Subject: Pan-tilt camera mount for our teaching range

Hello,

We sell robotics kits to schools and small labs. They keep asking for a camera that can look round a room, follow a person and look down at the bench, steered from a browser. We would like you to design a two-axis pan-tilt camera mount, built up with a Raspberry Pi 4B. We expect to sell 2,000 a year.

It should pan 180 degrees each way and tilt from 45 degrees down to 90 degrees up, at 240 degrees a second on both axes. Customers will add a torch or small sensor of up to 0.2 kg to the head; count it at the front of the lens. Their accessory rail takes two M3 screws 40 mm apart.

Bench space is short. The part that stands still must fit a 120 mm square, loose cables aside, and the whole may be 185 mm high with the head level. It gets carried about, so keep it under 500 g with the computer. It is used indoors, in the dry.

It has to take:
- the Pi (85 x 56 mm, M2.5 holes on 58 x 49 mm, 40-pin header);
- our camera board (25 x 27.5 mm, M2 holes on 21 x 12.5 mm, 160 degree lens), with a clear view;
- our 12 V, 5 A adapter with its 5.5 x 2.1 mm plug;
- a tripod screw, 1/4-20 to ISO 1222.

We also want a lamp that can be dimmed from the browser, and the network address readable without a monitor.

The shelf price should be about 170 dollars without the computer. Our maker is a small sheet-metal and assembly shop. There is no money for moulds or dies made for this product, and everything is put together by hand at one bench.

Regards,
Product manager, teaching kits

The designer's answer:

**What the head really weighs on the drives**

I start with the payload. At the lens, 66 mm from the pan axis, 0.2 kg gives 0.2 x 9.81 x 0.066 = 0.13 N m. I expect the head to weigh about 110 g, centred some 30 mm forward, which adds 0.03. So tilt has to hold 0.16 N m, plus what it takes to accelerate.

A small hobby servo stalls at about 0.2 N m and usually turns only half a circle, so it fails on torque margin and on the pan range. I take a 12 V serial bus servo, the ST3215: 0.98 N m rated, 2.94 at stall, 240 degrees a second, with a 12-bit magnetic encoder over the full turn. It is stronger than I need, but it has a shaft on one face and a plain journal on the other, and I can use both. The same servo drives both axes, which keeps the price and the stock list down.

**Stacking up instead of spreading out**

The computer is 56 mm deep and my driver board 65, so side by side they take 121 mm before there is any frame. They have to be stacked. From the bench up: base plate, computer on 5 mm posts, driver board on 16 mm posts, deck on 15 mm posts. All posts are bought brass on the Pi's own hole pattern. The 16 mm comes from a 13.5 mm board socket on the Pi's 2.5 mm header bar.

Above the deck, four 35 mm pillars carry a pan plate with the pan servo hanging under it. The servo, with the journal on its back, reaches 34 mm down, so 1 mm stays free over the deck. The tilt axis ends up 135 mm above the bench and the roof of the head at 166.

With no moulds or dies, the frame is laser-cut sheet. Steel 1 mm thick weighs 7.85 kg/m²; 1.5 mm aluminium weighs 4.0, so aluminium wins on the mass limit. All six sheet pieces are 5052-H32, 1.5 thick, tumbled and anodised black: one stock sheet, one finish.

**Keeping the head off the pan servo's shaft**

The cheap way is to screw the yoke straight to the servo's disc. Then a 20 N knock at the lens, 1.3 N m, becomes a couple of about 220 N across a 5.9 mm shaft end. I put a 25 x 42 x 11 thrust ball bearing on the pan plate and let the yoke sit on that. Indoors, an open bearing will do.

If disc, retainer and yoke were also clamped hard to the shaft, any error in the stack would either leave the bearing slack or load the servo. So the bearing alone sets the yoke's height, and the disc floats 0.3 mm up its spline, with over 2 mm of full teeth still engaged. A coil spring under the centre screw pulls everything down: 9.2 N/mm x 2.8 mm = 26 N, or 23 to 29 N if the stack is 0.3 mm out. With 3.7 N of head, yoke and payload on top, every ball stays loaded up to 26.7 N x 16.75 mm / 2 = 0.22 N m, against the 0.16 I need at rest. Starts and stops add to that, which is still to be worked out; if they add more than 0.06, the spring must be stiffer. A harder knock lifts the yoke 0.6 mm, then a step in the retainer meets the screw's head.

The retainer is a turned aluminium piece between disc and yoke. Four M3 screws clamp the three together. At 0.6 N m each pulls about 1,000 N, so friction passes 4 x 1000 x 0.15 x 7 mm = 4.2 N m. That beats the stall torque without a dowel.

**The servo as the core of the head**

I could fix the tilt servo to the yoke, but its 35 mm would hang out on one side and the other side would need a bearing of its own. Instead its case moves with the head. The splined disc is screwed to one cheek, an idler disc to the other, and the servo's own shafts carry the head.

The yoke is one piece with two bends, 40.2 mm wide. Its cheeks stand 53.5 mm tall over a 37.2 mm gap, too tall for the shop's gooseneck punch, so they are formed over a mandrel. The tilt torque goes down one cheek and twists the 19 mm neck where it joins the floor. Head and payload give 3 x 160 / (19 x 1.5²) = 11 MPa there. A full stall would give about 200, too much for this sheet unless the bearing and the far cheek help. Limited to its rated 0.98 N m, the servo gives 69; a stall against an obstacle is still to be tested. A throat in the front of each cheek makes room for the wires of the tilt servo's plug when the head looks down; a straight cheek would cut through them.

An inner U, the camera carrier, is screwed to both faces of the servo and holds camera and lamp. A bent hood slides over it on four screws and carries the rail holes. The roof ends 0.3 mm ahead of the lens. A ray 80 degrees off the axis is nearly 5 mm ahead by the time it reaches roof height, so the view stays clear.

**Cables through a full turn**

A slip ring would have to carry a 15-way camera ribbon, and the price has no room for it. Pan stops at 180 degrees each way, so free loops can do it. The ribbon leaves the back of the head and drops in a wide loop to the computer. The tilt and lamp leads are tied to the deck, so nothing slides there.

The driver board is FR4 with the radio module, the servo bus and the lamp driver. Each servo has its own 3 A fuse and header. Chained together, two stalled servos would put 5.4 A through one 3 A contact if their torque limits were ever lost. A small display under a window in the deck shows the address.

**Putting it together**

The top, from the deck up, is built aside while its underside is open: pillars, pan drive, retainer, spring, bearing, yoke, head, hood. Base, computer and driver board are stacked separately, with the ribbon plugged in before the driver board covers its socket. Then the top is held 30 mm over its posts, the leads are plugged in, and four countersunk screws close it. Service runs the same way backwards, and the spare loops let the deck lift with its plugs in.

**Against the email**

- Travel: the metal clears. At 45 down the lens passes nearly 5 mm over the pan plate; at 90 up the hood's edge lies 1.7 mm from the yoke. The tightest place is a carrier screw head, which passes the cheek's rounded top by about 0.5 mm. At 45 down the camera board's lower edge passes the bearing by about 2 mm, but the ribbon's bend below it touches there as drawn. It must be folded closer to its socket, and the cables are to be tested over the whole range. There are no hard stops, so firmware must set the limits. At 90 up the hood can catch a finger against the yoke: the full 2.94 N m at 22 mm would be 134 N. So each servo's own torque limit is set to the rated 0.98, and stored in it before it is built in. That leaves 45 N, or more if the finger sits closer to the axis; whether that spares a child's finger and keeps the speed is to be tested.
- Speed: the servos are rated at 240 degrees a second; with the payload on, to be tested.
- Payload: the torque is met, 0.16 N m against 0.98. Standing free is to be tested. The payload hangs 12 mm outside the feet, 0.024 N m, against at most 0.22 from the mount's own weight, and less when the head looks backwards. A hard start or stop can rock it, and ramping the moves can't be left to a class. So the firmware, which isn't in the model yet, must hold both axes to 1,200 degrees/s², which is 0.2 s to full speed. With both moving at once it is tightest with the head some 35 degrees up: the swing tips the mount with 0.15 N m, and the weight, payload included, holds 0.21. With feet 37.5 mm from the pan axis it would hold only 0.11, so they stand at 54, on ears of the base plate. For rougher use there is the tripod screw.
- Footprint: met, 118 x 118 mm against 120. The ribbon loop, which you left out, bows some 65 mm behind the USB sockets and needs that space.
- Height: met, 166 mm level against 185. The hood's front corner rises to 208 as it tilts.
- Mass: met as drawn, 447 g against 500. The driver board's small parts aren't drawn and must stay within the other 53.
- Pi, camera, rail and tripod: met, with holes on 58 x 49, 21 x 12.5 and 40 mm, and a 1/4-20 nut. The rail's front screw needs a low head, because a cap head could touch the lamp's nut. The tripod nut has 3.9 mm of thread, three turns.
- Adapter: the plug fits, and 3.5 A of rated load is within its 5 A. The plug stands up from the deck, so its cable is to be tested with the head turned backwards and looking down. The lens then passes 38 mm over the socket. Please send me the plug's length: if plug and cable bend need more, the socket must move. At full torque, both servos stalled at once would bring the total to about 7.1 A and need an 8 A supply. With the torque limit set, they take 1.8 A instead of 5.4, so the total is 3.5 A and your adapter copes.
- Lamp and address display: the hardware is there; dimming and showing the address are up to the firmware, to be tested. So are steering from the browser and following a person, with the computer's software.
- Price: not costed. Parts and labour must be priced against the 170 dollars before release. At 2,000 a year one bench has about an hour for each mount, to be timed. One sheet thickness, no moulds or dies, one servo type and no slip ring all serve it.

Two more points stay open. Neither axis has a brake, so an unpowered head rests on gear friction; if that can't hold 0.16 N m, tilt needs a brake or a counterweight. And the only stop is the slide switch, which cuts the servos, the lamp and the computer's supply together. A stop for the servos alone must be added.

I hold back the release of the model that follows until the pinch at the hood has passed its test.

design.py (build123d, millimetres) builds the pieces and their assembly, and ends with product, the parts list, where each made piece names the folder of its shop programs. Its other words: bodies: what moves as one, the first standing still; joins: how the copies of a body hold; joints: a tree, each at 0 in the pose drawn; flexible: thin and springy; springs: their two ends; cables: drawn only; order: each copy with the way it comes from, and how far; show: about six seconds of the product at work; in_place: wound, tied or threaded where it sits; carries: the load of its use; yearly: how many are made in a year; spec: the ratings, loads, sizes and flows of such a product; drives: what moves each axis; tools: tool points with their payload. Part 1 of 2:

FILE: design.py
"""Two-axis with two serial bus servos, on a single-board computer.

The pan axis is Z, the lens looks along -X, and the servo's label faces -Y.
The head's pieces have their origin on the tilt axis.
"""

from math import cos, radians, sin, sqrt, tan

from build123d import *


UP = (Align.CENTER, Align.CENTER, Align.MIN)
DOWN = (Align.CENTER, Align.CENTER, Align.MAX)

# Sheet and screws
SHEET = 1.5
BEND_R = 1.5
BEND_OUT = BEND_R + SHEET
M2_CLEAR, M25_CLEAR, M3_CLOSE, M3_CLEAR = 2.2, 2.7, 3.2, 3.4
M3_HEAD_D, M3_HEAD_H = 5.5, 3  # ISO 4762
PITCH = {2: 0.4, 2.5: 0.45, 3: 0.5}
M25_SINK = 4.7  # head of ISO 7046 M2.5
FORK_PLAY = 0.1  # on each side of what a bent fork slides over; its screws draw it in

# The stack, from the desk up
FOOT_H = 2.5
SHORT_POST, LOWER_POST, UPPER_POST = 5, 16, 15
COMPUTER_T, BOARD_T = 1.4, 1.6
PILLAR_L, PILLAR_D, PILLAR_EDGE = 35, 5, 0.2
PILLAR_THREAD, PILLAR_DRILLED = 5, 6.5
BEARING_BORE, BEARING_OD, BEARING_H = 25, 42, 11  # thrust ball bearing, the boundary sizes of a 51105
TILT_RISE = 43
BASE_TOP = FOOT_H + SHEET
COMPUTER_Z = BASE_TOP + SHORT_POST
COMPUTER_TOP = COMPUTER_Z + COMPUTER_T
BOARD_Z = COMPUTER_TOP + LOWER_POST
BOARD_TOP = BOARD_Z + BOARD_T
DECK_Z = BOARD_TOP + UPPER_POST
DECK_TOP = DECK_Z + SHEET
PAN_PLATE_Z = DECK_TOP + PILLAR_L
BEARING_Z = PAN_PLATE_Z + SHEET
YOKE_Z = BEARING_Z + BEARING_H
TILT_Z = YOKE_Z + TILT_RISE
PAN_RANGE, TILT_RANGE = [-180, 180], [-45, 90]

POST_X, POST_Y = 29, 24.5  # Raspberry Pi hole pattern, 58 x 49
POST_AF, POST_STUD = 4.6, 6
PILLAR_XY = 17
FOOT_XY, FOOT_HOLE = 54, 3
POSTS = [(i * POST_X, j * POST_Y) for i in (-1, 1) for j in (-1, 1)]
PILLARS = [(i * PILLAR_XY, j * PILLAR_XY) for i in (-1, 1) for j in (-1, 1)]
FEET = [(i * FOOT_XY, j * FOOT_XY) for i in (-1, 1) for j in (-1, 1)]

# ST3215 servo: output along +Z, long end towards -X, origin midway between its mounting faces
SERVO_L, SERVO_W, SERVO_TAIL = 45.22, 24.72, 10.11
SERVO_NOSE = SERVO_TAIL - SERVO_L
SERVO_WAIST, SERVO_FACE = 14.5, 16  # half heights under the discs and at the mounting faces
SERVO_STEP, STEP_SLOPE = -5.3, 20
SERVO_SEAMS, SERVO_DRAFT = (8.4, -4.3), 1.5
SERVO_HOLE_Y, HOLE_NEAR, HOLE_LABEL, HOLE_BACK = 10.25, -8.3, -29, -32.75
SERVO_PILOT_D, SERVO_PILOT_L = 1.6, 5.5
LABEL_FRONT, LABEL_HALF, LABEL_H = -34.3, 7, 1.1
HUMP_X, HUMP_HALF, HUMP_H = (-29.7, -17.6), 9.2, 1.9
BUS_X, BUS_Y = -13.7, 4.95  # the two bus sockets
SPLINE_TEETH, SPLINE_D, SPLINE_ROOT, SPLINE_TOP = 25, 5.9, 5.4, 17.6  # 25T servo spline
JOURNAL_D, JOURNAL_PLAY, JOURNAL_END = 6, 0.05, 18
PAN_SERVO_Z = PAN_PLATE_Z - SERVO_FACE

# The discs that are sold with the servo
DISC_D, DISC_T, DISC_HUB, DISC_H = 19.2, 2.5, 9, 3.8
IDLER_H = 3.3  # pushed home on its journal it lets the head into the yoke with 0.6 to spare; its screws draw it out to the cheek
DISC_FACE = 18.6  # from the servo's middle
DISC_WEB = DISC_FACE - SPLINE_TOP
DISC_CIRCLE, SPLINE_PLAY = 14, 0.02
DISC_HOLES = [(DISC_CIRCLE / 2 * cos(radians(a)), DISC_CIRCLE / 2 * sin(radians(a))) for a in (45, 135, 225, 315)]
CLOVER_D, CLOVER_SLOT = 11, 3.2
EDGE = 0.3  # lead-in on turned pieces

# Retainer and preload. The bearing alone sets the yoke's height: the pan disc floats on its spline, and a spring under
# the centre screw draws the yoke down with 23 to 29 N, which keeps every ball loaded up to 0.2 N m of tipping
PAN_FLOAT = 0.3
RETAINER_Z = PAN_SERVO_Z + DISC_FACE + PAN_FLOAT
RETAINER_D = BEARING_BORE - 0.05  # pilot in the bearing's shaft washer
RETAINER_H = YOKE_Z - RETAINER_Z
RETAINER_BORE, RETAINER_SEAT, RETAINER_SKIRT = 4.8, DISC_D + 0.1, 0.8
SPIGOT_HOLE, SPIGOT_PLAY, SPIGOT_H = 7.7, 0.2, 1.2  # centres the yoke
SPIGOT_D = SPIGOT_HOLE - SPIGOT_PLAY
SPRING_WIRE, SPRING_D, SPRING_COILS, SPRING_FREE = 0.7, 4.6, 4.5, 9.4
SPRING_FITTED = RETAINER_H - M3_HEAD_H
HEAD_BORE, LIFT = 6, 0.6  # a knock lifts the yoke so far before the bore's step meets the screw's head
STEP_Z = SPRING_FITTED - LIFT
PRELOAD_L, YOKE_SCREW_L = 12, 16
PLAIN_T, SPLIT_T = 0.5, 0.8  # the yoke screws' captive washers

# Base plate: one quarter as x, y, corner radius
BASE_QUARTER = [(33, 0, 0), (33, 15, 1), (41, 15, 2), (45.3, 19.5, 2), (45.3, 33, 3), (59, 46.7, 3), (59, 59, 4),
                (46.7, 59, 3), (26.5, 38.8, 4), (26.5, 22, 1.5), (0, 22, 0)]
SIDE_TIE_X, SIDE_TIE_Y, EAR_TIE_X, EAR_TIE_Y = 16.2, 18, 41, 25
TIE_SLOT, TIE_NECK = (6, 2.5), 2.4
MOUNT_X = 12.8  # an opening with the servo disc's hole pattern, for fixing the base to a stand
SPARE_HOLES, SPARE_D = [(-4.5, -15.5), (-4.5, 15.5)], 3.4
# A low clinch nut under the centre of mass takes a 1/4-20 tripod screw to ISO 1222, whose tip stays 2 below the computer
TRIPOD_AT, TRIPOD_THREAD, TRIPOD_PITCH = (-2, 0), 6.35, 1.27
TRIPOD_HOLE, TRIPOD_SHANK, TRIPOD_D, TRIPOD_H = 8.7, 1.4, 11, 2.5

# Deck plate: one half as x, y, corner radius
DECK_HALF = [(-32.5, 0, 0), (-32.5, 28, 3), (-25, 28, 3), (-25, 21, 1.5), (-3.5, 21, 1.5), (-3.5, 15, 1.5), (3.5, 15, 1.5),
             (3.5, 21, 1.5), (25, 21, 1.5), (25, 28, 3), (47, 28, 1.5), (50, 25, 1.5), (50, 0, 0)]
BUS_WINDOW_AT, BUS_WINDOW = (-11, 0), (18, 22)  # under the pan servo's sockets
LAMP_HOLE_AT, LAMP_HOLE, LAMP_SINK = (27.5, -14.5), 8, 9  # passes the lamp's plug; chamfered on both faces
SERVO_WIRE, LAMP_CORD = 1.3, 2.8
TIE_AT, TIE_WEB = (12, -8.5), 4.2  # one tie holds the tilt lead on this web and the lamp lead under it
TIE_W, TIE_T, TIE_HEAD = 2.5, 1, (4.7, 5, 3.6)
ANTENNA_AT, SMA_THREAD, SMA_HOLE = (28, 16), 6.35, 6.5  # SMA bulkhead, 1/4-36
JACK_AT, JACK_THREAD, JACK_HOLE = (41.6, -21), 8, 8.2  # 5.5 x 2.1 barrel socket, M8
DISPLAY_AT, DISPLAY_WINDOW, DISPLAY_PITCH = (41.6, 5.8), (8, 25), 34
DISPLAY_GAP, DISPLAY_T = 1.4, 1.2
DISPLAY_SCREWS = [(DISPLAY_AT[0], DISPLAY_AT[1] + k * DISPLAY_PITCH / 2) for k in (-1, 1)]
DISPLAY_UNDER = DECK_Z - DISPLAY_GAP - DISPLAY_T

# Pan plate: one half as x, y, corner radius
PAN_HALF = [(-42.5, 0, 0), (-42.5, 8, 2), (-33.5, 15, 3), (-26, 15, 2), (-20, 21, 3), (21, 21, 4), (21, 0, 0)]
PAN_PLAY = 0.4
TAPPING_L, TAPPING_HEAD, TAPPING_DROP = 6, 3.8, 0.2  # the sunk heads lie below the bearing's seat
TAPPING_SINK = TAPPING_HEAD + 2 * TAPPING_DROP
PAN_TIE_X = -38.7  # slot for a cable tie

# Yoke
YOKE_FLOOR_D, CHEEK_R, NECK_HALF = 36, 10.5, 9.5
CHEEK_BACK, CHEEK_KNEE, CHEEK_HEEL = 21.3, -29.8, -36.5
THROAT_R = 4.5

# Camera carrier
CARRIER_FRONT = -53
CARRIER_BACK = CARRIER_FRONT + SHEET
CARRIER_INSIDE = SERVO_FACE + FORK_PLAY
CARRIER_HALF = CARRIER_INSIDE + SHEET
CARRIER_LOW, CARRIER_HIGH, CARRIER_PEAK = -12, 20.5, 27.5
LENS_Z, LENS_TIP = 2, -66.2
LENS_WINDOW = 15
CAMERA_HOLES = [(j * 10.5, LENS_Z + k * 6.25) for j in (-1, 1) for k in (-1, 1)]  # camera pattern, 21 x 12.5
M2_NUT_H, CAMERA_T = 1.6, 1.2
CAMERA_X = CARRIER_BACK + M2_NUT_H
LAMP_Z, LAMP_THREAD, LAMP_STEM = 19.5, 10, 12
ARM_OUTLINE = [(CARRIER_FRONT + BEND_OUT, CARRIER_LOW, 0), (-38.2, CARRIER_LOW, 0.5), (-36.3, -13.9, 1), (-26.2, -13.9, 1), (-26.2, -9.4, 0.3),
               (-30.3, -9.4, 0), (-30.3, -7.4, 0.5), (-35.5, -7.4, 0.5), (-35.5, 7.4, 0.5), (-30.3, 7.4, 0.5), (-30.3, 9.4, 0),
               (-18.5, 9.4, 1), (-17.4, 10.5, 1), (-17.4, 12, 0.5), (-11.4, 12, 0.5), (-11.4, 7.6, 1), (-7.3, 7.6, 1), (-5.5, 9.4, 1),
               (-5.5, 16, 1), (-10, CARRIER_HIGH, 1), (CARRIER_FRONT + BEND_OUT, CARRIER_HIGH, 0)]

# Hood
HOOD_TOP, HOOD_SLOPE, HOOD_ANGLE = 31, 8.5, 45
HOOD_INSIDE = CARRIER_HALF + FORK_PLAY
HOOD_HALF = HOOD_INSIDE + SHEET
HOOD_SETBACK = BEND_OUT * tan(radians(HOOD_ANGLE / 2))
ROOF_HALF = HOOD_HALF - HOOD_SLOPE - HOOD_SETBACK
SLOPE_L = HOOD_SLOPE / sin(radians(HOOD_ANGLE)) - 2 * HOOD_SETBACK
SIDE_TOP = HOOD_TOP - HOOD_SLOPE - HOOD_SETBACK
ROOF_FRONT, ROOF_REAR, ROOF_TAB, SIDE_FRONT, SIDE_REAR = -66.5, 10, 13.6, -62.4, 4
SIDE_OUTLINE = [(SIDE_FRONT, SIDE_TOP, 0), (SIDE_FRONT, 18, 2), (-58.1, 13.7, 2), (-58.1, -5, 2), (-48.3, -14.8, 2), (-40.2, -14.8, 2),
                (-35.3, -9.9, 2), (-35.3, 11.1, 1.5), (-33, 13.4, 1.5), (-20.1, 13.4, 0.8), (-19.3, 12.6, 0.8), (-12.7, 12.6, 1),
                (-10.9, 10.8, 0), (SIDE_REAR - SIDE_TOP + 10.8, 10.8, 0), (SIDE_REAR, SIDE_TOP, 0)]
SIDE_NOTCH_R = 2.2
VENT_OUTLINE = [(-45.8, 2.9, 0.5), (-39.1, 9.6, 0.4), (-39.1, -8.7, 1), (-41.4, -11, 1), (-45.8, -11, 0)]
FINGERS, FINGER_AT, FINGER_PITCH, FINGER_L, FINGER_W = 4, (-44.2, 1.9), 3.3, 9.8, 1.2
HOOD_SCREWS = [(-36, 16.3), (-16, 16.3)]
CLINCH_HOLE, CLINCH_SHANK, CLINCH_D, CLINCH_H = 4.2, 0.9, 6.3, 1.5  # M2.5 self-clinching nuts inside the carrier
RAIL_HOLES = [(-46, 0), (-6, 0)]  # for M3 screws from below into the accessory rail

# Driver board; connectors as x, y, turn
BOARD_HALF = [(32.5, -31, 3), (32.5, 28, 3), (26.3, 28, 1), (26.3, 34, 1)]  # x, y, corner radius; a tongue carries the outer socket
PIN_PITCH, PIN_COLUMNS, PIN_HOLE = 2.54, 20, 1  # 40-pin header
SOCKET_Y, EXPANSION_Y = POST_Y, 30.7
HEADER_H, EXPANSION_H = 2.5, 8.5
SOCKET_H = LOWER_POST - HEADER_H
LAMP_AT, MOTOR_AT, I2C_AT, BULK_AT = (7.5, -26, 90), (-5.6, -25, 0), (1, 17, 0), (-19.7, -25.7, -90)
POWER_AT, BUS_AT = (26, -18, 0), [(-25.8, -15.6, 90), (5.3, -7.5, 0)]
SWITCH_AT, SWITCH_PITCH, SWITCH_HOLE = (18.2, -26.3, 0), 4.7, 1.6
RADIO_AT, COAX_AT = (-21.5, 10.7, 180), (5.9, 6.5)
# Wire-to-board headers: ways, pitch, length, width, height, hole in the board (0: surface mount)
PH2, PH4, PH6 = (2, 2, 5.9, 4.5, 6, 0.75), (4, 2, 11.9, 5, 6.6, 0), (6, 2, 15.9, 5, 6.6, 0)
BUS3 = (3, 2.5, 9.9, 4.4, 6, 0.85)
HEADER_WALL, HEADER_FLOOR, PLUG_GRIP, CAVITY = 0.5, 1, 1.5, 1
# Side-entry VH inlet, measured from its row of holes
VH_PITCH, VH_HOLE, VH_PIN, VH_PIN_Z, VH_PIN_END = 3.96, 1.7, 1.14, 4, 14.9
VH_WIDTH, VH_HEIGHT, VH_WAFER, VH_LATCH, VH_MOUTH = 7.86, 8.5, (4, 7.2), 13.4, 20.5
PLUG_TIGHT = 0.04


# ---------------------------------------------------------------- shared sketches and features

def outline(corners):
    """A face from corners given as x, y, radius."""
    with BuildSketch() as face:
        with BuildLine():
            Polyline([c[:2] for c in corners], close=True)
        make_face()
        for x, y, radius in corners:
            if radius:
                fillet(face.vertices().sort_by_distance((x, y, 0))[0], radius)
    flat = face.sketch.face()
    return Sketch([flat if flat.normal_at().Z > 0 else -flat])


def both_sides(half):
    """The corners of a half that starts and ends on the X axis, with their mirror image."""
    return half[1:-1] + [(x, -y, r) for x, y, r in half[-2:0:-1]]


def clover():
    """The opening over a servo disc: room for its centre screw, and a slot for each of its four screws."""
    with BuildSketch() as opening:
        Circle(CLOVER_D / 2)
        for angle in (45, 135):
            SlotCenterToCenter(DISC_CIRCLE, CLOVER_SLOT, rotation=angle)
    return opening.sketch


def spline(play=0.0):
    """Corners of the 25T spline."""
    steps = [(SPLINE_ROOT, -0.4), (SPLINE_D, -0.1), (SPLINE_D, 0.1), (SPLINE_ROOT, 0.4)]
    turns = [((d + play) / 2, radians((k + part) * 360 / SPLINE_TEETH)) for k in range(SPLINE_TEETH) for d, part in steps]
    return [(r * cos(a), r * sin(a)) for r, a in turns]


def bend(plane, centre, start, angle, ends):
    """A bend in the sheet: its section on the plane, from a start angle, between two offsets of the plane."""
    with BuildSketch(plane.offset(ends[0])) as section:
        with BuildLine():
            inner = CenterArc(centre, BEND_R, start, angle)
            outer = CenterArc(centre, BEND_OUT, start, angle)
            Line(inner @ 0, outer @ 0)
            Line(inner @ 1, outer @ 1)
        make_face()
    extrude(section.sketch, amount=ends[1] - ends[0], dir=plane.z_dir)


def block(x, y, z, radius=0.0, mode=Mode.ADD):
    """A box between pairs of coordinates, with rounded upright edges."""
    with BuildSketch(Plane.XY.offset(min(z))) as plan:
        with Locations((sum(x) / 2, sum(y) / 2)):
            size = abs(x[1] - x[0]), abs(y[1] - y[0])
            RectangleRounded(*size, radius) if radius else Rectangle(*size)
    extrude(plan.sketch, amount=abs(z[1] - z[0]), mode=mode)


def about(middle, size):
    return middle - size / 2, middle + size / 2


def turned(profile):
    """A round body from its half section, given as radius, z."""
    with BuildSketch(Plane.XZ) as section:
        Polygon(*profile, align=None)
    revolve(section.sketch, Axis.Z)


def row(ways, pitch):
    return [((k - (ways - 1) / 2) * pitch, 0) for k in range(ways)]


def header_pins(y=0.0):
    return [(x, y + k * PIN_PITCH / 2) for x, _ in row(PIN_COLUMNS, PIN_PITCH) for k in (-1, 1)]


# ---------------------------------------------------------------- flat plates

def base_plate_flat():
    half = BASE_QUARTER[:-1] + [(-x, y, r) for x, y, r in BASE_QUARTER[-2::-1]]
    with BuildSketch() as flat:
        add(outline(both_sides(half)))
        with Locations(*POSTS):
            Circle(M25_CLEAR / 2, mode=Mode.SUBTRACT)
        with Locations(*FEET):
            Circle(FOOT_HOLE / 2, mode=Mode.SUBTRACT)
        with Locations(*SPARE_HOLES):
            Circle(SPARE_D / 2, mode=Mode.SUBTRACT)
        with Locations((MOUNT_X, 0)):
            add(clover(), mode=Mode.SUBTRACT)
        for i in (-1, 1):  # T-slots for ties, in the sides and in the ears
            for j in (-1, 1):
                for place in (Location((i * SIDE_TIE_X, j * SIDE_TIE_Y), 90 - 90 * j), Location((i * EAR_TIE_X, j * EAR_TIE_Y), -90 * i)):
                    with Locations(place):
                        SlotOverall(*TIE_SLOT, mode=Mode.SUBTRACT)
                        Rectangle(TIE_NECK, TIE_SLOT[0], align=(Align.CENTER, Align.MIN), mode=Mode.SUBTRACT)
    return flat.sketch


def make_base_plate():
    with BuildPart() as plate:
        extrude(base_plate_flat(), amount=SHEET)
        with Locations((*TRIPOD_AT, SHEET)):
            Hole(TRIPOD_HOLE / 2, SHEET)
    return plate.part


def deck_plate_flat():
    with BuildSketch() as flat:
        add(outline(both_sides(DECK_HALF)))
        for places, d in ((POSTS, M25_CLEAR), (PILLARS, M3_CLEAR), (DISPLAY_SCREWS, M2_CLEAR), ([ANTENNA_AT], SMA_HOLE), ([JACK_AT], JACK_HOLE)):
            with Locations(*places):
                Circle(d / 2, mode=Mode.SUBTRACT)
        for place, size, radius in ((BUS_WINDOW_AT, BUS_WINDOW, 3), (DISPLAY_AT, DISPLAY_WINDOW, 1)):
            with Locations(place):
                RectangleRounded(*size, radius, mode=Mode.SUBTRACT)
        with Locations(TIE_AT):
            with GridLocations(0, TIE_WEB + TIE_SLOT[1], 1, 2):
                SlotOverall(*TIE_SLOT, mode=Mode.SUBTRACT)
    return flat.sketch


def make_deck_plate():
    with BuildPart() as plate:
        extrude(deck_plate_flat(), amount=SHEET)
        with Locations(*[(x, y, SHEET) for x, y in POSTS]):
            CounterSinkHole(M25_CLEAR / 2, M25_SINK / 2, SHEET, 90)
        with Locations(Location((*LAMP_HOLE_AT, SHEET)), Location((*LAMP_HOLE_AT, 0), (180, 0, 0))):
            CounterSinkHole(LAMP_HOLE / 2, LAMP_SINK / 2, SHEET, 90)
    return plate.part


def pan_plate_flat():
    with BuildSketch() as flat:
        add(outline(both_sides(PAN_HALF)))
        with Locations(*PILLARS):
            Circle(M3_CLEAR / 2, mode=Mode.SUBTRACT)
        with Locations(*[(x, j * SERVO_HOLE_Y) for x in (HOLE_NEAR, HOLE_LABEL) for j in (-1, 1)]):
            Circle(M2_CLEAR / 2, mode=Mode.SUBTRACT)
        Circle(DISC_D / 2 + PAN_PLAY, mode=Mode.SUBTRACT)  # window for the disc and the servo's gear cover
        RectangleRounded(PAN_PLAY - LABEL_FRONT, 2 * (LABEL_HALF + PAN_PLAY), 0.8, align=(Align.MAX, Align.CENTER), mode=Mode.SUBTRACT)
        with Locations((PAN_TIE_X, 0)):
            SlotOverall(*TIE_SLOT, rotation=90, mode=Mode.SUBTRACT)
    return flat.sketch


def make_pan_plate():
    with BuildPart() as plate:
        extrude(pan_plate_flat(), amount=SHEET)
        with Locations(*[(HOLE_NEAR, j * SERVO_HOLE_Y, SHEET) for j in (-1, 1)]):  # these two screws lie under the bearing
            CounterSinkHole(M2_CLEAR / 2, TAPPING_SINK / 2, SHEET, 90)
    return plate.part


# ---------------------------------------------------------------- bent pieces

def yoke_floor():
    with BuildSketch() as floor:
        Circle(YOKE_FLOOR_D / 2)
        Rectangle(YOKE_FLOOR_D, 2 * (DISC_FACE - BEND_R), mode=Mode.INTERSECT)
        Rectangle(2 * NECK_HALF, 2 * (DISC_FACE - BEND_R))
        Circle(SPIGOT_HOLE / 2, mode=Mode.SUBTRACT)
        with Locations(*DISC_HOLES):
            Circle(M3_CLOSE / 2, mode=Mode.SUBTRACT)
    return floor.sketch


def yoke_cheek():
    """One cheek about the tilt axis: half an octagon on top, and a throat that takes the head when it looks down."""
    side, slant, foot = CHEEK_R * tan(radians(22.5)), CHEEK_R * sqrt(2), BEND_OUT - TILT_RISE
    throat = (-slant - CHEEK_KNEE - CHEEK_R) / 2
    ankle = CHEEK_R - NECK_HALF
    corners = [(-CHEEK_R, foot, ankle), (CHEEK_R, foot, ankle), (CHEEK_R, CHEEK_HEEL, 1.5), (CHEEK_BACK, CHEEK_HEEL + CHEEK_BACK - CHEEK_R, 3),
               (CHEEK_BACK, slant - CHEEK_BACK, 3), (side, CHEEK_R, 5), (-side, CHEEK_R, 5), (-CHEEK_R, side, 5), (-CHEEK_R, -side, 5),
               (throat, -slant - throat, THROAT_R), (-CHEEK_R, CHEEK_KNEE, 3)]
    with BuildSketch() as cheek:
        add(outline(corners))
        add(clover(), mode=Mode.SUBTRACT)
    return cheek.sketch


def make_yoke():
    with BuildPart() as yoke:
        extrude(Plane.XZ.offset(DISC_FACE) * Pos(0, TILT_RISE) * yoke_cheek(), amount=SHEET)
        bend(Plane.YZ, (BEND_R - DISC_FACE, BEND_OUT), 180, 90, (-NECK_HALF, NECK_HALF))
        mirror(about=Plane.XZ)
        extrude(yoke_floor(), amount=SHEET)
    return yoke.part


def carrier_face():
    """The front that holds camera and lamp."""
    half, neck = CARRIER_HALF - BEND_OUT, CARRIER_PEAK - CARRIER_HIGH
    right = [(half, CARRIER_LOW, 0), (half, CARRIER_HIGH, 0), (half - neck, CARRIER_PEAK, 2)]
    with BuildSketch() as face:
        add(outline(right + [(-y, z, r) for y, z, r in right[::-1]]))
        with Locations((0, LENS_Z)):
            RectangleRounded(LENS_WINDOW, LENS_WINDOW, 1, mode=Mode.SUBTRACT)
        with Locations((0, LAMP_Z)):
            Circle(LAMP_THREAD / 2 + 0.1, mode=Mode.SUBTRACT)
        with Locations(*CAMERA_HOLES):
            Circle(M2_CLEAR / 2, mode=Mode.SUBTRACT)
    return face.sketch


def carrier_arm():
    """One arm, with the holes for either face of the servo."""
    with BuildSketch() as arm:
        add(outline(ARM_OUTLINE))
        with Locations((HOLE_NEAR, SERVO_HOLE_Y), *[(x, k * SERVO_HOLE_Y) for x in (HOLE_LABEL, HOLE_BACK) for k in (-1, 1)]):
            Circle(M2_CLEAR / 2, mode=Mode.SUBTRACT)
    return arm.sketch


def make_camera_carrier():
    with BuildPart() as carrier:
        extrude(Plane.XZ.offset(CARRIER_INSIDE) * carrier_arm(), amount=SHEET)
        with Locations(Plane.XZ.offset(CARRIER_HALF)):
            with Locations(*HOOD_SCREWS):
                Hole(CLINCH_HOLE / 2, SHEET)
        bend(Plane.XY, (CARRIER_FRONT + BEND_OUT, BEND_OUT - CARRIER_HALF), 180, 90, (CARRIER_LOW, CARRIER_HIGH))
        mirror(about=Plane.XZ)
        extrude(Plane.YZ.offset(CARRIER_FRONT) * carrier_face(), amount=SHEET)
    return carrier.part


def hood_roof():
    tab = ROOF_HALF - (ROOF_TAB - ROOF_REAR)
    with BuildSketch() as roof:
        add(outline(both_sides([(ROOF_FRONT, 0, 0), (ROOF_FRONT, ROOF_HALF, 0), (ROOF_REAR, ROOF_HALF, 0), (ROOF_TAB, tab, 1), (ROOF_TAB, 0, 0)])))
        with Locations(*RAIL_HOLES):
            Circle(M3_CLEAR / 2, mode=Mode.SUBTRACT)
    return roof.sketch


def hood_slope():
    """The slanted band between roof and side, from its upper edge downwards."""
    brow, rear = 3, ROOF_REAR - SIDE_REAR
    return outline([(ROOF_FRONT, 0, 0), (ROOF_FRONT, -brow, 1.5), (SIDE_FRONT, -brow - SIDE_FRONT + ROOF_FRONT, 1.5), (SIDE_FRONT, -SLOPE_L, 0),
                    (SIDE_REAR, -SLOPE_L, 0), (ROOF_REAR, rear - SLOPE_L, 1.5), (ROOF_REAR, 0, 0)])


def hood_side():
    with BuildSketch() as vent:
        add(outline(VENT_OUTLINE))
        with Locations(*[(FINGER_AT[0], FINGER_AT[1] - k * FINGER_PITCH) for k in range(FINGERS)]):
            SlotOverall(FINGER_L, FINGER_W, rotation=45, mode=Mode.SUBTRACT)
        roots = [v for v in vent.vertices() if abs(v.X - VENT_OUTLINE[0][0]) < 0.01]
        fillet(sorted(roots, key=lambda v: v.Y)[2:-1:2], 0.4)
    with BuildSketch() as side:
        add(outline(SIDE_OUTLINE))
        add(vent.sketch, mode=Mode.SUBTRACT)
        with Locations((HOLE_NEAR, SERVO_HOLE_Y)):
            Circle(SIDE_NOTCH_R, mode=Mode.SUBTRACT)
        with Locations(*HOOD_SCREWS):
            Circle(M25_CLEAR / 2, mode=Mode.SUBTRACT)
    return side.sketch


def make_hood():
    upper, lower = (-ROOF_HALF, HOOD_TOP - BEND_OUT), (BEND_OUT - HOOD_HALF, SIDE_TOP)
    slope = Plane(Pos(0, *upper) * Rot(HOOD_ANGLE, 0, 0)).offset(BEND_R)
    with BuildPart() as hood:
        extrude(Plane.XZ.offset(HOOD_INSIDE) * hood_side(), amount=SHEET)
        with Locations(Plane.XZ.offset(HOOD_HALF)):
            with Locations(*HOOD_SCREWS):
                CounterSinkHole(M25_CLEAR / 2, M25_SINK / 2, SHEET, 90)
        bend(Plane.YZ, lower, 90 + HOOD_ANGLE, 90 - HOOD_ANGLE, (SIDE_FRONT, SIDE_REAR))
        extrude(slope * hood_slope(), amount=SHEET)
        bend(Plane.YZ, upper, 90, HOOD_ANGLE, (ROOF_FRONT, ROOF_REAR))
        mirror(about=Plane.XZ)
        extrude(Plane.XY.offset(HOOD_TOP - SHEET) * hood_roof(), amount=SHEET)
    return hood.part


# ---------------------------------------------------------------- turned and coiled pieces

def make_pillar():
    with BuildPart() as pillar:
        Cylinder(PILLAR_D / 2, PILLAR_L, align=UP)
        chamfer(pillar.edges().filter_by(GeomType.CIRCLE), PILLAR_EDGE)
        for end in (Plane.XY.offset(PILLAR_L), -Plane.XY):
            with Locations(end):
                Cylinder(3 / 2, PILLAR_THREAD, align=DOWN, mode=Mode.SUBTRACT)  # M3
                Cylinder(2.5 / 2, PILLAR_DRILLED, align=DOWN, mode=Mode.SUBTRACT)
    return pillar.part


def make_retainer():
    """Stands on the pan disc at z = 0, centres the bearing's upper washer and the yoke, and guides the preload spring."""
    rim, seat, bore, spigot, top = RETAINER_D / 2, RETAINER_SEAT / 2, RETAINER_BORE / 2, SPIGOT_D / 2, RETAINER_H + SPIGOT_H
    with BuildPart() as retainer:
        turned([(bore, 0), (seat, 0), (seat, EDGE - RETAINER_SKIRT), (seat + EDGE, -RETAINER_SKIRT), (rim - EDGE, -RETAINER_SKIRT), (rim, EDGE - RETAINER_SKIRT),
                (rim, RETAINER_H - 2 * EDGE), (rim - 2 * EDGE, RETAINER_H), (spigot, RETAINER_H), (spigot, top - EDGE), (spigot - EDGE, top), (bore, top)])
        with Locations((0, 0, top)):
            Hole(HEAD_BORE / 2, top - STEP_Z)
        with Locations(*[(x, y, RETAINER_H) for x, y in DISC_HOLES]):
            Hole(M3_CLOSE / 2)
    return retainer.part


def make_preload_spring():
    with BuildPart() as spring:
        Cylinder(SPRING_D / 2, SPRING_FITTED, align=UP)
        Hole(SPRING_D / 2 - SPRING_WIRE)
    return spring.part


# ---------------------------------------------------------------- driver board and its connectors

def on_board(at, z=0.0):
    return Location((at[0], at[1], BOARD_TOP + z), at[2])


def board_outline():
    return outline(BOARD_HALF + [(-x, y, r) for x, y, r in BOARD_HALF[::-1]])


def make_driver_board():
    through = [(at, row(*kind[:2]), kind[5]) for at, kind in [(LAMP_AT, PH2), *[(at, BUS3) for at in BUS_AT]]]
    through += [(POWER_AT, row(2, VH_PITCH), VH_HOLE), (SWITCH_AT, row(3, SWITCH_PITCH), SWITCH_HOLE)]
    with BuildPart() as board:
        with BuildSketch():
            add(board_outline())
            with Locations(*POSTS):
                Circle(M25_CLEAR / 2, mode=Mode.SUBTRACT)
            with Locations(*header_pins(SOCKET_Y), *header_pins(EXPANSION_Y)):
                Circle(PIN_HOLE / 2, mode=Mode.SUBTRACT)
            for at, pins, hole in through:
                with Locations(Location(at[:2], at[2])):
                    with Locations(*pins):
                        Circle(hole / 2, mode=Mode.SUBTRACT)
        extrude(amount=BOARD_T)
    return board.part


def header_shell(kind):
    """A shrouded header with a key slot, standing on z = 0."""
    ways, pitch, length, width, height, _ = kind
    block(about(0, length), about(0, width), (0, height))
    block(about(0, length - 2 * HEADER_WALL), about(0, width - 2 * HEADER_WALL), (HEADER_FLOOR, height), mode=Mode.SUBTRACT)
    block(about(0, pitch), (0, width / 2), (height / 2, height), mode=Mode.SUBTRACT)
    with Locations(*row(ways, pitch)):
        Box(0.5, 0.5, height - 1.5, align=UP)


def header(kind):
    ways, pitch, _, width, _, hole = kind
    with BuildPart() as part:
        header_shell(kind)
        with Locations(*row(ways, pitch)):
            if hole:
                Cylinder(hole / 2 - 0.05, BOARD_T + 1, align=DOWN)
            else:
                Box(0.7, width + 1.6, 0.5, align=UP)
    return part.part


def plug(kind):
    """The keyed housing at a lead's end, drawn where it sits in its header."""
    ways, pitch, length, width, height, _ = kind
    with BuildPart() as part:
        block(about(0, length - 2 * HEADER_WALL + PLUG_TIGHT), about(0, width - 2 * HEADER_WALL + PLUG_TIGHT), (HEADER_FLOOR, height))
        chamfer(part.edges().group_by(Axis.Z)[0], EDGE)
        block(about(0, length), about(0, width - 2 * HEADER_WALL), (height, height + PLUG_GRIP))
        block(about(0, pitch - 0.2), (0, width / 2), (height / 2 + 0.2, height + PLUG_GRIP))
        with Locations(*row(ways, pitch)):
            Box(0.5, 0.5, height - 1.3, align=UP, mode=Mode.SUBTRACT)
        with Locations(*[(x, y, height + PLUG_GRIP) for x, y in row(ways, pitch)]):  # the wires' cavities
            Box(pitch - 0.5, 2, CAVITY, align=DOWN, mode=Mode.SUBTRACT)
    return part.part


def make_power_header():
    """A wafer with two bent pins, and the latch wall that keys the plug."""
    with BuildPart() as part:
        block(about(0, VH_WIDTH), VH_WAFER, (0, VH_HEIGHT))
        block(about(0, VH_WIDTH - 2.1), (VH_WAFER[1], VH_LATCH), (VH_HEIGHT - 1.2, VH_HEIGHT))
        for x, _ in row(2, VH_PITCH):
            block(about(x, VH_PIN), about(0, VH_PIN), (-BOARD_T - 1.5, VH_PIN_Z))
            block(about(x, VH_PIN), (-VH_PIN / 2, VH_PIN_END), about(VH_PIN_Z, VH_PIN))
    return part.part


def make_lamp_header():
    return header(PH2)


def make_motor_header():
    return header(PH6)


def make_display_header():
    return header(PH4)


def make_bus_header():
    return header(BUS3)


def make_power_plug():
    with BuildPart() as part:
        block(about(0, VH_WIDTH), (VH_WAFER[1], VH_MOUTH), (0.7, VH_HEIGHT - 1.3))
        chamfer(part.edges().group_by(Axis.Y)[0], EDGE)
        block(about(0, VH_PITCH), (VH_LATCH + 0.2, VH_MOUTH - 1), (VH_PIN_Z, VH_HEIGHT + 1))  # thumb catch
        for x, _ in row(2, VH_PITCH):
            block(about(x, VH_PIN - PLUG_TIGHT), (VH_WAFER[1], VH_PIN_END + 0.5), about(VH_PIN_Z, VH_PIN - PLUG_TIGHT), mode=Mode.SUBTRACT)
            block(about(x, 2.8), (VH_MOUTH - CAVITY, VH_MOUTH), about(VH_PIN_Z, 3.6), mode=Mode.SUBTRACT)
    return part.part


def make_lamp_plug():
    return plug(PH2)


def make_display_plug():
    return plug(PH4)


def make_bus_plug():
    return plug(BUS3)


def pin_socket(height):
    """A 2 x 20 socket that hangs under the board's underside at z = 0."""
    with BuildPart() as socket:
        Box(PIN_COLUMNS * PIN_PITCH + 0.5, 5, height, align=DOWN)
        with BuildSketch(Plane.XY.offset(-height)):
            with Locations(*header_pins()):
                Rectangle(0.9, 0.9)
        extrude(amount=6.5, mode=Mode.SUBTRACT)
    return socket.part


def make_computer_socket():
    return pin_socket(SOCKET_H)


def make_expansion_socket():
    return pin_socket(EXPANSION_H)


def make_socket_tails():
    with BuildPart() as tails:
        with Locations(*header_pins()):
            Cylinder(PIN_HOLE / 2 - 0.05, BOARD_T + 1, align=UP)
            with Locations((0, 0, BOARD_T + 1)):
                Cone(PIN_HOLE / 2 - 0.05, 0.2, 0.8, align=UP)
    return tails.part


def make_switch_body():
    with BuildPart() as body:
        block(about(0, 12.8), about(0, 6.8), (0, 6.6))
        block(about(0, 6.4), about(0, 3.2), (5.6, 6.6), mode=Mode.SUBTRACT)
        for y in (-3.4, 3.4):  # windows and notch of the folded frame
            for x in (-3.8, 3.8):
                block(about(x, 2.8), about(y, 0.6), (2.2, 3.8), mode=Mode.SUBTRACT)
            block(about(0, 1.6), about(y, 0.6), (1.2, 3.8), mode=Mode.SUBTRACT)
            block(about(0, 12.8), about(y, 0.6), (0, 1.2), mode=Mode.SUBTRACT)
        with Locations(*row(3, SWITCH_PITCH)):
            Box(1.3, 0.7, BOARD_T + 1, align=DOWN)
    return body.part


def make_switch_lever():
    """Drawn switched on."""
    with BuildPart() as lever:
        block((-0.6, 3.2), about(0, 3), (5.6, 11.6), 0.3)
        for x, _ in row(4, 0.8):  # grip
            block(about(1.3 + x, 0.3), about(0, 3), (11.3, 11.6), mode=Mode.SUBTRACT)
    return lever.part


CAN_D, CAN_H, CAN_BASE = 6.3, 5.8, 1.3


def make_bulk_capacitor():
    with BuildPart() as can:
        r = CAN_D / 2
        turned([(0, CAN_BASE), (r, CAN_BASE), (r, 1.7), (r - 0.3, 2), (r, 2.3), (r, CAN_H), (0, CAN_H)])
        fillet(can.edges().group_by(Axis.Z)[-1], 0.4)
    return can.part


def make_bulk_capacitor_base():
    with BuildPart() as base:
        r = CAN_D / 2 + 0.15
        extrude(outline(both_sides([(-r, 0, 0), (-r, r - 1, 0), (1 - r, r, 0), (r, r, 0), (r, 0, 0)])), amount=CAN_BASE)
        Box(2 * r + 1.2, 0.65, 0.2, align=UP)  # solder tabs
    return base.part


def make_radio_module():
    with BuildPart() as radio:
        block(about(0, 18), about(0, 19.2), (0, 0.8))
        block(about(0, 15.7), (-8.6, 3.6), (0.8, 3.2), 0.4)
        block((-7.85, 2.8), (2, 8.6), (0.8, 3.2), 0.4)
        with Locations((*COAX_AT, 0.8)):
            Cylinder(1.3, 3.4, align=UP)  # the coaxial socket with its plug
    return radio.part


# ---------------------------------------------------------------- servo and bearing

def cross_recess(top, span, depth):
    for turn in (0, 90):
        with BuildSketch(Plane.XZ.rotated((0, 0, turn))) as wing:
            Polygon((-span / 2, top), (-span / 6, top - depth), (span / 6, top - depth), (span / 2, top), align=None)
        extrude(wing.sketch, amount=span / 10, both=True, mode=Mode.SUBTRACT)


def pan_head(d, height):
    turned([(0, 0), (d / 2, 0), (d / 2, 0.45 * height), (0.42 * d, 0.8 * height), (0.3 * d, height), (0, height)])
    cross_recess(height, 0.55 * d, 0.6 * height)


def make_servo_case():
    half = SERVO_W / 2
    plan = outline([(SERVO_NOSE, -half, 2), (SERVO_TAIL - 2.4, -half, 1.5), (SERVO_TAIL, 2.4 - half, 1.5),
                    (SERVO_TAIL, half - 2.4, 1.5), (SERVO_TAIL - 2.4, half, 1.5), (SERVO_NOSE, half, 2)])
    with BuildPart() as case_screw:
        pan_head(3.4, 1.2)
    with BuildPart() as case:
        extrude(Pos(0, 0, SERVO_SEAMS[1]) * plan, amount=SERVO_SEAMS[0] - SERVO_SEAMS[1])
        for end, seam in zip((-1, 0), SERVO_SEAMS):  # the two covers
            extrude(case.faces().sort_by(Axis.Z)[end], amount=SERVO_FACE - abs(seam), taper=SERVO_DRAFT)
        chamfer(case.edges().group_by(Axis.Z)[0] + case.edges().group_by(Axis.Z)[-1], 0.5)
        block((LABEL_FRONT, SERVO_STEP), about(0, 2 * LABEL_HALF), (0, SERVO_FACE + LABEL_H), 0.6)
        block((-31, -14.8), about(0, 11), about(SERVO_FACE + LABEL_H, 0.4), 0.6, Mode.SUBTRACT)  # recess for the label
        block(HUMP_X, about(0, 2 * HUMP_HALF), (0, -SERVO_FACE - HUMP_H), 0.6)
        block((-27.6, -21.5), about(0, 12.4), about(-SERVO_FACE - HUMP_H, 0.6), 0.6, Mode.SUBTRACT)
        with Locations((-24.6, 0, -SERVO_FACE - HUMP_H)):
            Sphere(0.9, mode=Mode.SUBTRACT)  # gate mark
        for k in (-1, 1):  # both faces step down round the discs
            with BuildSketch(Plane.XZ):
                lean = (DISC_FACE - SERVO_WAIST) * tan(radians(STEP_SLOPE))
                add(outline([(SERVO_STEP, k * SERVO_WAIST, 0), (SERVO_TAIL + 1, k * SERVO_WAIST, 0), (SERVO_TAIL + 1, k * DISC_FACE, 0), (SERVO_STEP - lean, k * DISC_FACE, 0)]))
            extrude(amount=SERVO_W, both=True, mode=Mode.SUBTRACT)
            with Locations((0, 0, k * SERVO_WAIST)):
                Cylinder(DISC_D / 2 + 0.7, DISC_H, align=UP if k > 0 else DOWN, mode=Mode.SUBTRACT)
        for z in SERVO_SEAMS:  # joints of the three-part case
            with BuildSketch(Plane.XY.offset(z)):
                Rectangle(3 * SERVO_L, 2 * SERVO_W)
                add(offset(plan, -0.25, mode=Mode.PRIVATE), mode=Mode.SUBTRACT)
            extrude(amount=0.15, both=True, mode=Mode.SUBTRACT)
        for k, far in ((1, HOLE_LABEL), (-1, HOLE_BACK)):  # pilot holes
            with Locations(*[(x, j * SERVO_HOLE_Y, k * SERVO_FACE) for x in (HOLE_NEAR, far) for j in (-1, 1)]):
                Cylinder(SERVO_PILOT_D / 2, 2 * SERVO_PILOT_L, mode=Mode.SUBTRACT)
        with Locations(*[(7, j * 9.5, SERVO_WAIST - 1.2) for j in (-1, 1)]):  # the case's own screws
            Cylinder(1.8, 2, align=UP, mode=Mode.SUBTRACT)
            add(case_screw.part)
        with Locations(*[(HOLE_BACK, j * SERVO_HOLE_Y, SERVO_FACE) for j in (-1, 1)]):
            Cylinder(1.3, 2 * 3, mode=Mode.SUBTRACT)
        block(about(BUS_X, BUS3[3]), about(0, 4 * BUS_Y), (-SERVO_FACE, BUS3[4] - SERVO_FACE), mode=Mode.SUBTRACT)
        with Locations((0, 0, SERVO_WAIST)):
            Hole(JOURNAL_D / 2, 7)
        with Locations((0, 0, -JOURNAL_END)):  # rear journal
            Cylinder((JOURNAL_D - JOURNAL_PLAY) / 2, JOURNAL_END - SERVO_WAIST, align=UP)
            Cylinder(1.2, DISC_H, align=UP, mode=Mode.SUBTRACT)
        chamfer(case.faces().sort_by(Axis.Z)[0].outer_wire().edges(), EDGE)
    return case.part


def bus_socket(j):
    """Where one of the servo's two bus sockets stands, in the servo's coordinates."""
    return Pos(BUS_X, j * BUS_Y, BUS3[4] - SERVO_FACE) * Rot(180, 0, 0) * Rot(0, 0, 90)


def make_bus_sockets():
    with BuildPart() as single:
        header_shell(BUS3)
    with BuildPart() as pair:
        with Locations(bus_socket(1), bus_socket(-1)):
            add(single.part)
    return pair.part


def make_servo_output():
    with BuildPart() as output:
        with Locations((0, 0, SERVO_WAIST)):
            Cylinder((JOURNAL_D - JOURNAL_PLAY) / 2, 7, align=DOWN)
        with BuildSketch(Plane.XY.offset(SERVO_WAIST)):
            Polygon(*spline(), align=None)
        extrude(amount=SPLINE_TOP - SERVO_WAIST)
        with Locations((0, 0, SPLINE_TOP)):
            Hole(3 / 2, 6)  # M3
    return output.part


def disc_blank(height):
    """Flange and hub; the outer face lies at z = 0."""
    rim, hub = DISC_D / 2, DISC_HUB / 2
    turned([(0, 0), (rim - EDGE, 0), (rim, -EDGE), (rim, -DISC_T), (hub, -DISC_T), (hub, EDGE - height), (hub - EDGE, -height), (0, -height)])
    with Locations(*DISC_HOLES):
        Hole(3 / 2, DISC_T)  # M3


def make_splined_disc():
    with BuildPart() as disc:
        disc_blank(DISC_H)
        Hole(M3_CLOSE / 2)
        with BuildSketch(Plane.XY.offset(-DISC_H)):
            Polygon(*spline(SPLINE_PLAY), align=None)
        extrude(amount=DISC_H - DISC_WEB, mode=Mode.SUBTRACT)
        with Locations((0, 0, -DISC_H)):
            Cone(SPLINE_ROOT / 2 + EDGE, SPLINE_ROOT / 2, EDGE, align=UP, mode=Mode.SUBTRACT)
    return disc.part


def make_idler_disc():
    with BuildPart() as disc:
        disc_blank(IDLER_H)
        with Locations(-Plane.XY.offset(-IDLER_H)):
            CounterSinkHole(JOURNAL_D / 2, JOURNAL_D / 2 + EDGE, IDLER_H, 90)
    return disc.part


BALL_D, BALLS, RACE_T = 5.5, 18, 2.9
BALL_CIRCLE = (BEARING_BORE + BEARING_OD) / 2


def race(bore, outside):
    with BuildPart() as washer:
        Cylinder(outside / 2, RACE_T, align=UP)
        Hole(bore / 2)
        fillet(washer.edges().filter_by(GeomType.CIRCLE), 0.5)
        with Locations((0, 0, BEARING_H / 2 + 0.1)):
            Torus(BALL_CIRCLE / 2, BALL_D / 2 + 0.11, mode=Mode.SUBTRACT)
    return washer.part


def make_lower_race():
    return race(BEARING_BORE + 1, BEARING_OD)


def make_upper_race():
    return race(BEARING_BORE, BEARING_OD - 0.2)


def make_ball_cage():
    with BuildPart() as cage:
        with BuildSketch(Plane.XZ):
            with Locations((BALL_CIRCLE / 2, 0)):
                RectangleRounded(7, 4, 1.3)
        revolve(axis=Axis.Z)
        with Locations((0, 0, 2.6)):  # the rim is pinched in between the balls
            with PolarLocations(BALL_CIRCLE / 2 + 4.6, BALLS, start_angle=180 / BALLS):
                Sphere(2.7, mode=Mode.SUBTRACT)
        with PolarLocations(BALL_CIRCLE / 2, BALLS):
            Sphere(BALL_D / 2)
    return cage.part


# ---------------------------------------------------------------- computer, camera, lamp and deck fittings

COMPUTER_X, COMPUTER_HALF = (-32.5, 52.5), 28
RIBBON_SOCKET = (14.3, -16.5)
USB_Y, NETWORK_Y, SUPPLY_X, HDMI_X = (-19, -1), 17.75, -21.3, (-6.5, 7)


def make_computer_board():
    with BuildPart() as board:
        block(COMPUTER_X, about(0, 2 * COMPUTER_HALF), (-COMPUTER_T, 0), 3)
        with Locations(*POSTS):
            Hole(M25_CLEAR / 2)
    return board.part


def usb_stack(y):
    """Two USB sockets in one folded shell."""
    block((38.5, 56), about(y, 13.2), (1.4, 15.6))
    for x in ((38.5, 41), (44.4, 46.7)):
        block(x, about(y, 13.2), (0, 1.4))
    block((55.7, 56), about(y, 14.4), (1, 16))
    block((45.8, 50.6), about(y, 13.6), about(8.4, 1.6), 0.2)  # bead
    block((38.5, 41.2), about(y, 13.6), (1.4, 9.8))  # the back wall's flaps
    for z in (4.4, 12.8):
        block((47, 56), about(y, 12.4), about(z, 5), mode=Mode.SUBTRACT)
        block((47, 55.4), about(y, 11), (z + 0.3, z + 2.1))
    for k in (-1, 1):
        wall = Plane.XZ.offset(-y - 6.6 * k)
        with BuildSketch(wall) as slits:  # round the spring tongues, and beside them
            with Locations((51.6, 4.4), (51.6, 12.8)):
                RectangleRounded(5.6, 3, 0.4)
                add(outline([(-2.2, -0.6, 0.5), (2.8, -1.1, 0), (2.8, 1.1, 0), (-2.2, 0.6, 0.5)]), mode=Mode.SUBTRACT)
            with Locations((53.2, 6.9), (53.2, 10.2)):
                Rectangle(2, 0.6)
        extrude(slits.sketch, amount=0.45, both=True, mode=Mode.SUBTRACT)
        with BuildSketch(wall) as dimples:
            with Locations((39.9, 2.6), (39.9, 8.4), (44.6, 2.6), (44.6, 12.2)):
                RectangleRounded(1.2, 1.2, 0.3)
        extrude(dimples.sketch, amount=0.3, both=True, mode=Mode.SUBTRACT)


def network_socket(y):
    block((34.6, 55.7), about(y, 16), (0, 13.6))
    block((42, 55.7), about(y, 11.8), (3.4, 11), mode=Mode.SUBTRACT)
    block((42, 55.7), about(y, 5), (1, 3.4), mode=Mode.SUBTRACT)
    for k in (-1, 1):
        with BuildSketch(Plane.XZ.offset(-y - 8 * k)) as seams:  # of the folded shield, and its stake
            flap = outline([(50.5, 13.2, 0), (34.8, 13.2, 0), (37.6, 10.2, 0.5), (47.2, 10.2, 0.5)])
            add(flap)
            add(offset(flap, -0.3, mode=Mode.PRIVATE), mode=Mode.SUBTRACT)
            with Locations((37.6, 0)):
                Rectangle(0.3, 10.3, align=(Align.CENTER, Align.MIN))
            with Locations((35.9, 3.2)):
                Circle(0.7)
        extrude(seams.sketch, amount=0.3, both=True, mode=Mode.SUBTRACT)

def make_computer_shells():
    """The metal on the computer: USB, network, HDMI and supply sockets, processor lid and radio can."""
    with BuildPart() as shells:
        for y in USB_Y:
            usb_stack(y)
        network_socket(NETWORK_Y)
        with BuildSketch(Plane.XZ.offset(COMPUTER_HALF + 1.2)) as mouths:
            with Locations((SUPPLY_X, 1.65)):
                SlotOverall(9, 3.3)
            for x in HDMI_X:
                with Locations((x, 1.6)):
                    add(outline([(-2.3, -1.6, 0.4), (2.3, -1.6, 0.4), (3.4, -0.4, 0.4), (3.4, 1.6, 0.6), (-3.4, 1.6, 0.6), (-3.4, -0.4, 0.4)]))
        extrude(amount=-7.5)
        extrude(offset(mouths.sketch, -0.35, mode=Mode.PRIVATE), amount=-6, mode=Mode.SUBTRACT)
        block(about(-3.25, 15), about(4.5, 15), (0, 2.4), 1)
        block(about(-20.5, 10.6), about(14, 13), (0, 1.7), 0.5)
        block((-31, -19), about(0, 12), (-COMPUTER_T - 1.4, -COMPUTER_T))  # card holder
        for x, length, height in ((-13.5, 2, 1.6), (-1.9, 1, 0.7), (1.6, 1.6, 0.8), (12, 1, 0.7), (33.5, 1.6, 1)):  # small parts along the edge
            block(about(x, length), about(-25.5, 1.2), (0, height))
    return shells.part


def make_computer_mouldings():
    """The plastic on the computer: header bar, sound socket, ribbon sockets and chips."""
    with BuildPart() as mouldings:
        block(about(0, PIN_COLUMNS * PIN_PITCH), about(SOCKET_Y, 5), (0, HEADER_H))
        with Locations(*[(x, SOCKET_Y + k * 2.5, 0) for x, _ in row(PIN_COLUMNS - 1, PIN_PITCH) for k in (-1, 1)]):
            Box(0.5, 0.8, HEADER_H, align=UP, mode=Mode.SUBTRACT)
        block(about(21.5, 6.8), (-COMPUTER_HALF, -15.5), (0, 6))
        with Locations(Location((21.5, -COMPUTER_HALF, 3), (90, 0, 0))):
            Cylinder(2.9, 2.5, align=UP)
            Cylinder(1.8, 20, mode=Mode.SUBTRACT)
        for x, y in (RIBBON_SOCKET, (-28.5, 0)):
            block(about(x, 2.6), about(y, 21), (0, 4.2))
            block(about(x, 2), about(y, 22), (4.2, 5.5), 0.4)  # latch bar
        for x, width in ((SUPPLY_X, 6.6), *[(x, 4.2) for x in HDMI_X]):  # the sockets' tongues
            block(about(x, width), (-COMPUTER_HALF - 0.4, 4.8 - COMPUTER_HALF), about(1.7, 0.7))
        for x, y, length, width in ((10.5, 4.5, 10, 14.5), (26.5, -3.5, 8, 8), (26.5, 10.5, 6, 6), (-22.5, -15, 5, 5)):
            block(about(x, length), about(y, width), (0, 1))
    return mouldings.part


def make_computer_pins():
    with BuildPart() as pins:
        with Locations(*[(x, y, HEADER_H) for x, y in header_pins(SOCKET_Y)]):
            Box(0.64, 0.64, 6, align=UP)
        with Locations(*[(x, y, -COMPUTER_T) for x, y in header_pins(SOCKET_Y)]):  # soldered tails
            Cone(0.3, 0.85, 1.4, align=DOWN)
        with Locations(*[(x, y + k * 6.4, -COMPUTER_T) for x in (39.8, 45.5) for y in (*USB_Y, NETWORK_Y) for k in (-1, 1)]):
            Cone(0.3, 1.1, 1.8, align=DOWN)
    return pins.part


LENS_H = CAMERA_X - LENS_TIP


def make_camera():
    """Board, ribbon socket and lens barrel; the board's front lies at z = 0 and the lens points along +Z."""
    with BuildPart() as camera:
        block(about(0, 25), (-19, 8.5), (-CAMERA_T, 0), 1.5)
        with Locations(*[(y, z - LENS_Z) for y, z in CAMERA_HOLES]):
            Hole(M2_CLEAR / 2)
        block(about(0, 20), (-16, -10.5), (-CAMERA_T - 2.6, -CAMERA_T))
        block(about(0, 14), about(0, 14), (0, 3.5), 1)
        turned([(0, 0), (6.8, 0), (6.8, 7.6), (5.5, 7.6), (5.5, LENS_H - 5.1), (6.5, LENS_H - 5.1), (6.9, LENS_H - 4.6),
                (6.9, LENS_H - 1.5), (6.6, LENS_H - 1.2), (0, LENS_H - 1.2)])
    return camera.part


def dome(d, height):
    with BuildPart() as glass:
        with BuildSketch(Plane.XZ):
            with BuildLine():
                Polyline((0, height), (0, 0), (d / 2, 0))
                TangentArc((0, height), (d / 2, 0), tangent=(1, 0))
            make_face()
        revolve(axis=Axis.Z)
    return glass.part


def make_camera_glass():
    return dome(11, 1.2)


LAMP_HEAD = 4.5


def make_lamp():
    """Its head bears at z = 0 and shines along +Z; it lies under the hood."""
    with BuildPart() as lamp:
        turned([(0, -LAMP_STEM), (LAMP_THREAD / 2 - 0.5, -LAMP_STEM), (LAMP_THREAD / 2, 0.5 - LAMP_STEM), (LAMP_THREAD / 2, 0), (9, 0),
                (9, LAMP_HEAD - 1), (8, LAMP_HEAD), (0, LAMP_HEAD)])
    return lamp.part


def make_lamp_lens():
    return dome(13, 2.5)


def make_display():
    """The glass looks up; the posts bear under the deck at z = 0."""
    with BuildPart() as display:
        block(about(0, 13.5), about(0, DISPLAY_PITCH + 5), (-DISPLAY_GAP - DISPLAY_T, -DISPLAY_GAP), 1)
        with Locations(*[(0, k * DISPLAY_PITCH / 2) for k in (-1, 1)]):
            Cylinder(1.9, DISPLAY_GAP, align=DOWN)
            Hole(M2_CLEAR / 2)
    return display.part


def make_display_glass():
    with BuildPart() as glass:
        block(about(0, 11.5), about(0, 30), (-DISPLAY_GAP, -0.1))
    return glass.part


def make_display_socket():
    with BuildPart() as socket:
        header_shell(PH4)
    return socket.part


JACK_BODY, JACK_TAG, JACK_TAG_X = 8.5, 4.5, 2.2


def make_power_socket():
    with BuildPart() as socket:
        turned([(0, -JACK_BODY), (JACK_THREAD / 2, -JACK_BODY), (JACK_THREAD / 2, 0), (4.7, 0), (4.7, 2.8), (4.3, 3.3), (2.9, 3.3), (2.9, -6),
                (1, -6), (1, 2), (0, 2.5)])
        with Locations(*[(k * JACK_TAG_X, 0, -JACK_BODY) for k in (-1, 1)]):
            Cylinder(1.4, JACK_TAG, align=DOWN)  # solder tags in their sleeves
    return socket.part


SMA_TOP, SMA_UNDER, SMA_WASHER, SMA_NUT = 9.5, -7, 2.2, 2


def make_antenna_socket():
    with BuildPart() as socket:
        with BuildSketch():
            RegularPolygon(4, 6, major_radius=False)
        extrude(amount=-2)
        turned([(0, SMA_UNDER), (1.3, SMA_UNDER), (1.3, -4), (2.5, -4), (2.5, 0), (SMA_THREAD / 2, 0), (SMA_THREAD / 2, SHEET + SMA_TOP - 0.4),
                (SMA_THREAD / 2 - 0.4, SHEET + SMA_TOP), (0, SHEET + SMA_TOP)])
    return socket.part


def make_antenna_washer():
    with BuildPart() as washer:
        turned([(3.25, 0), (4.5, 0), (4.5, 0.8), (4, 0.8), (4, 1.4), (4.5, 1.4), (4.5, SMA_WASHER), (3.25, SMA_WASHER)])
    return washer.part


def make_antenna():
    with BuildPart() as antenna:
        with BuildSketch(Plane.XZ) as section:
            with BuildLine():
                Polyline((4.05, 25.7), (4.3, 9), (4.5, 4.1), (4.1, 4.1), (4.1, 3.7), (4.45, 3.7), (4.45, 0), (SMA_THREAD / 2, 0),
                         (SMA_THREAD / 2, SMA_TOP - SMA_WASHER - SMA_NUT), (0, SMA_TOP - SMA_WASHER - SMA_NUT), (0, 27.3))
                TangentArc((0, 27.3), (4.05, 25.7), tangent=(1, 0))
            make_face()
            fillet(section.vertices().sort_by_distance((4.05, 25.7, 0))[0], 1.2)
        revolve(axis=Axis.Z)
        with PolarLocations(4.9, 12):  # grip
            Cylinder(0.7, 3.2, align=UP, mode=Mode.SUBTRACT)
    return antenna.part


def make_foot():
    with BuildPart() as foot:
        turned([(0, 0), (3.2, 0), (3.3, FOOT_H), (FOOT_HOLE / 2, FOOT_H), (FOOT_HOLE / 2, BASE_TOP), (1.9, BASE_TOP), (1.9, BASE_TOP + 0.6),
                (1.3, BASE_TOP + 1.3), (0, BASE_TOP + 1.3)])
    return foot.part


# ---------------------------------------------------------------- fasteners

def shank(d, length, start=0.0, tip=0.3):
    turned([(0, -start), (d / 2, -start), (d / 2, tip - length), (d / 2 - min(tip, 0.4 * d), -length), (0, -length)])


def socket_screw(length):
    with BuildPart() as screw:
        Cylinder(M3_HEAD_D / 2, M3_HEAD_H, align=UP)
        chamfer(screw.edges().group_by(Axis.Z)[-1], 0.3)
        with BuildSketch(Plane.XY.offset(M3_HEAD_H)):
            RegularPolygon(2.5 / 2, 6, major_radius=False)
        extrude(amount=-1.65, mode=Mode.SUBTRACT)
        shank(3, length)
    return screw.part


def pan_screw(d, length, head, height, tip=0.3):
    with BuildPart() as screw:
        pan_head(head, height)
        shank(d, length, tip=tip)
    return screw.part


def sunk_screw(d, length, head, tip=0.3):
    """Its crown lies at z = 0."""
    with BuildPart() as screw:
        Cone(d / 2, head / 2, (head - d) / 2, align=DOWN)
        shank(d, length, (head - d) / 2, tip)
        cross_recess(0, 0.55 * head, 0.25 * head)
    return screw.part


def make_socket_screw():
    return socket_screw(4)


def make_centre_screw():
    return socket_screw(5)


def make_base_screw():
    return pan_screw(2.5, 4, 5, 2.1)
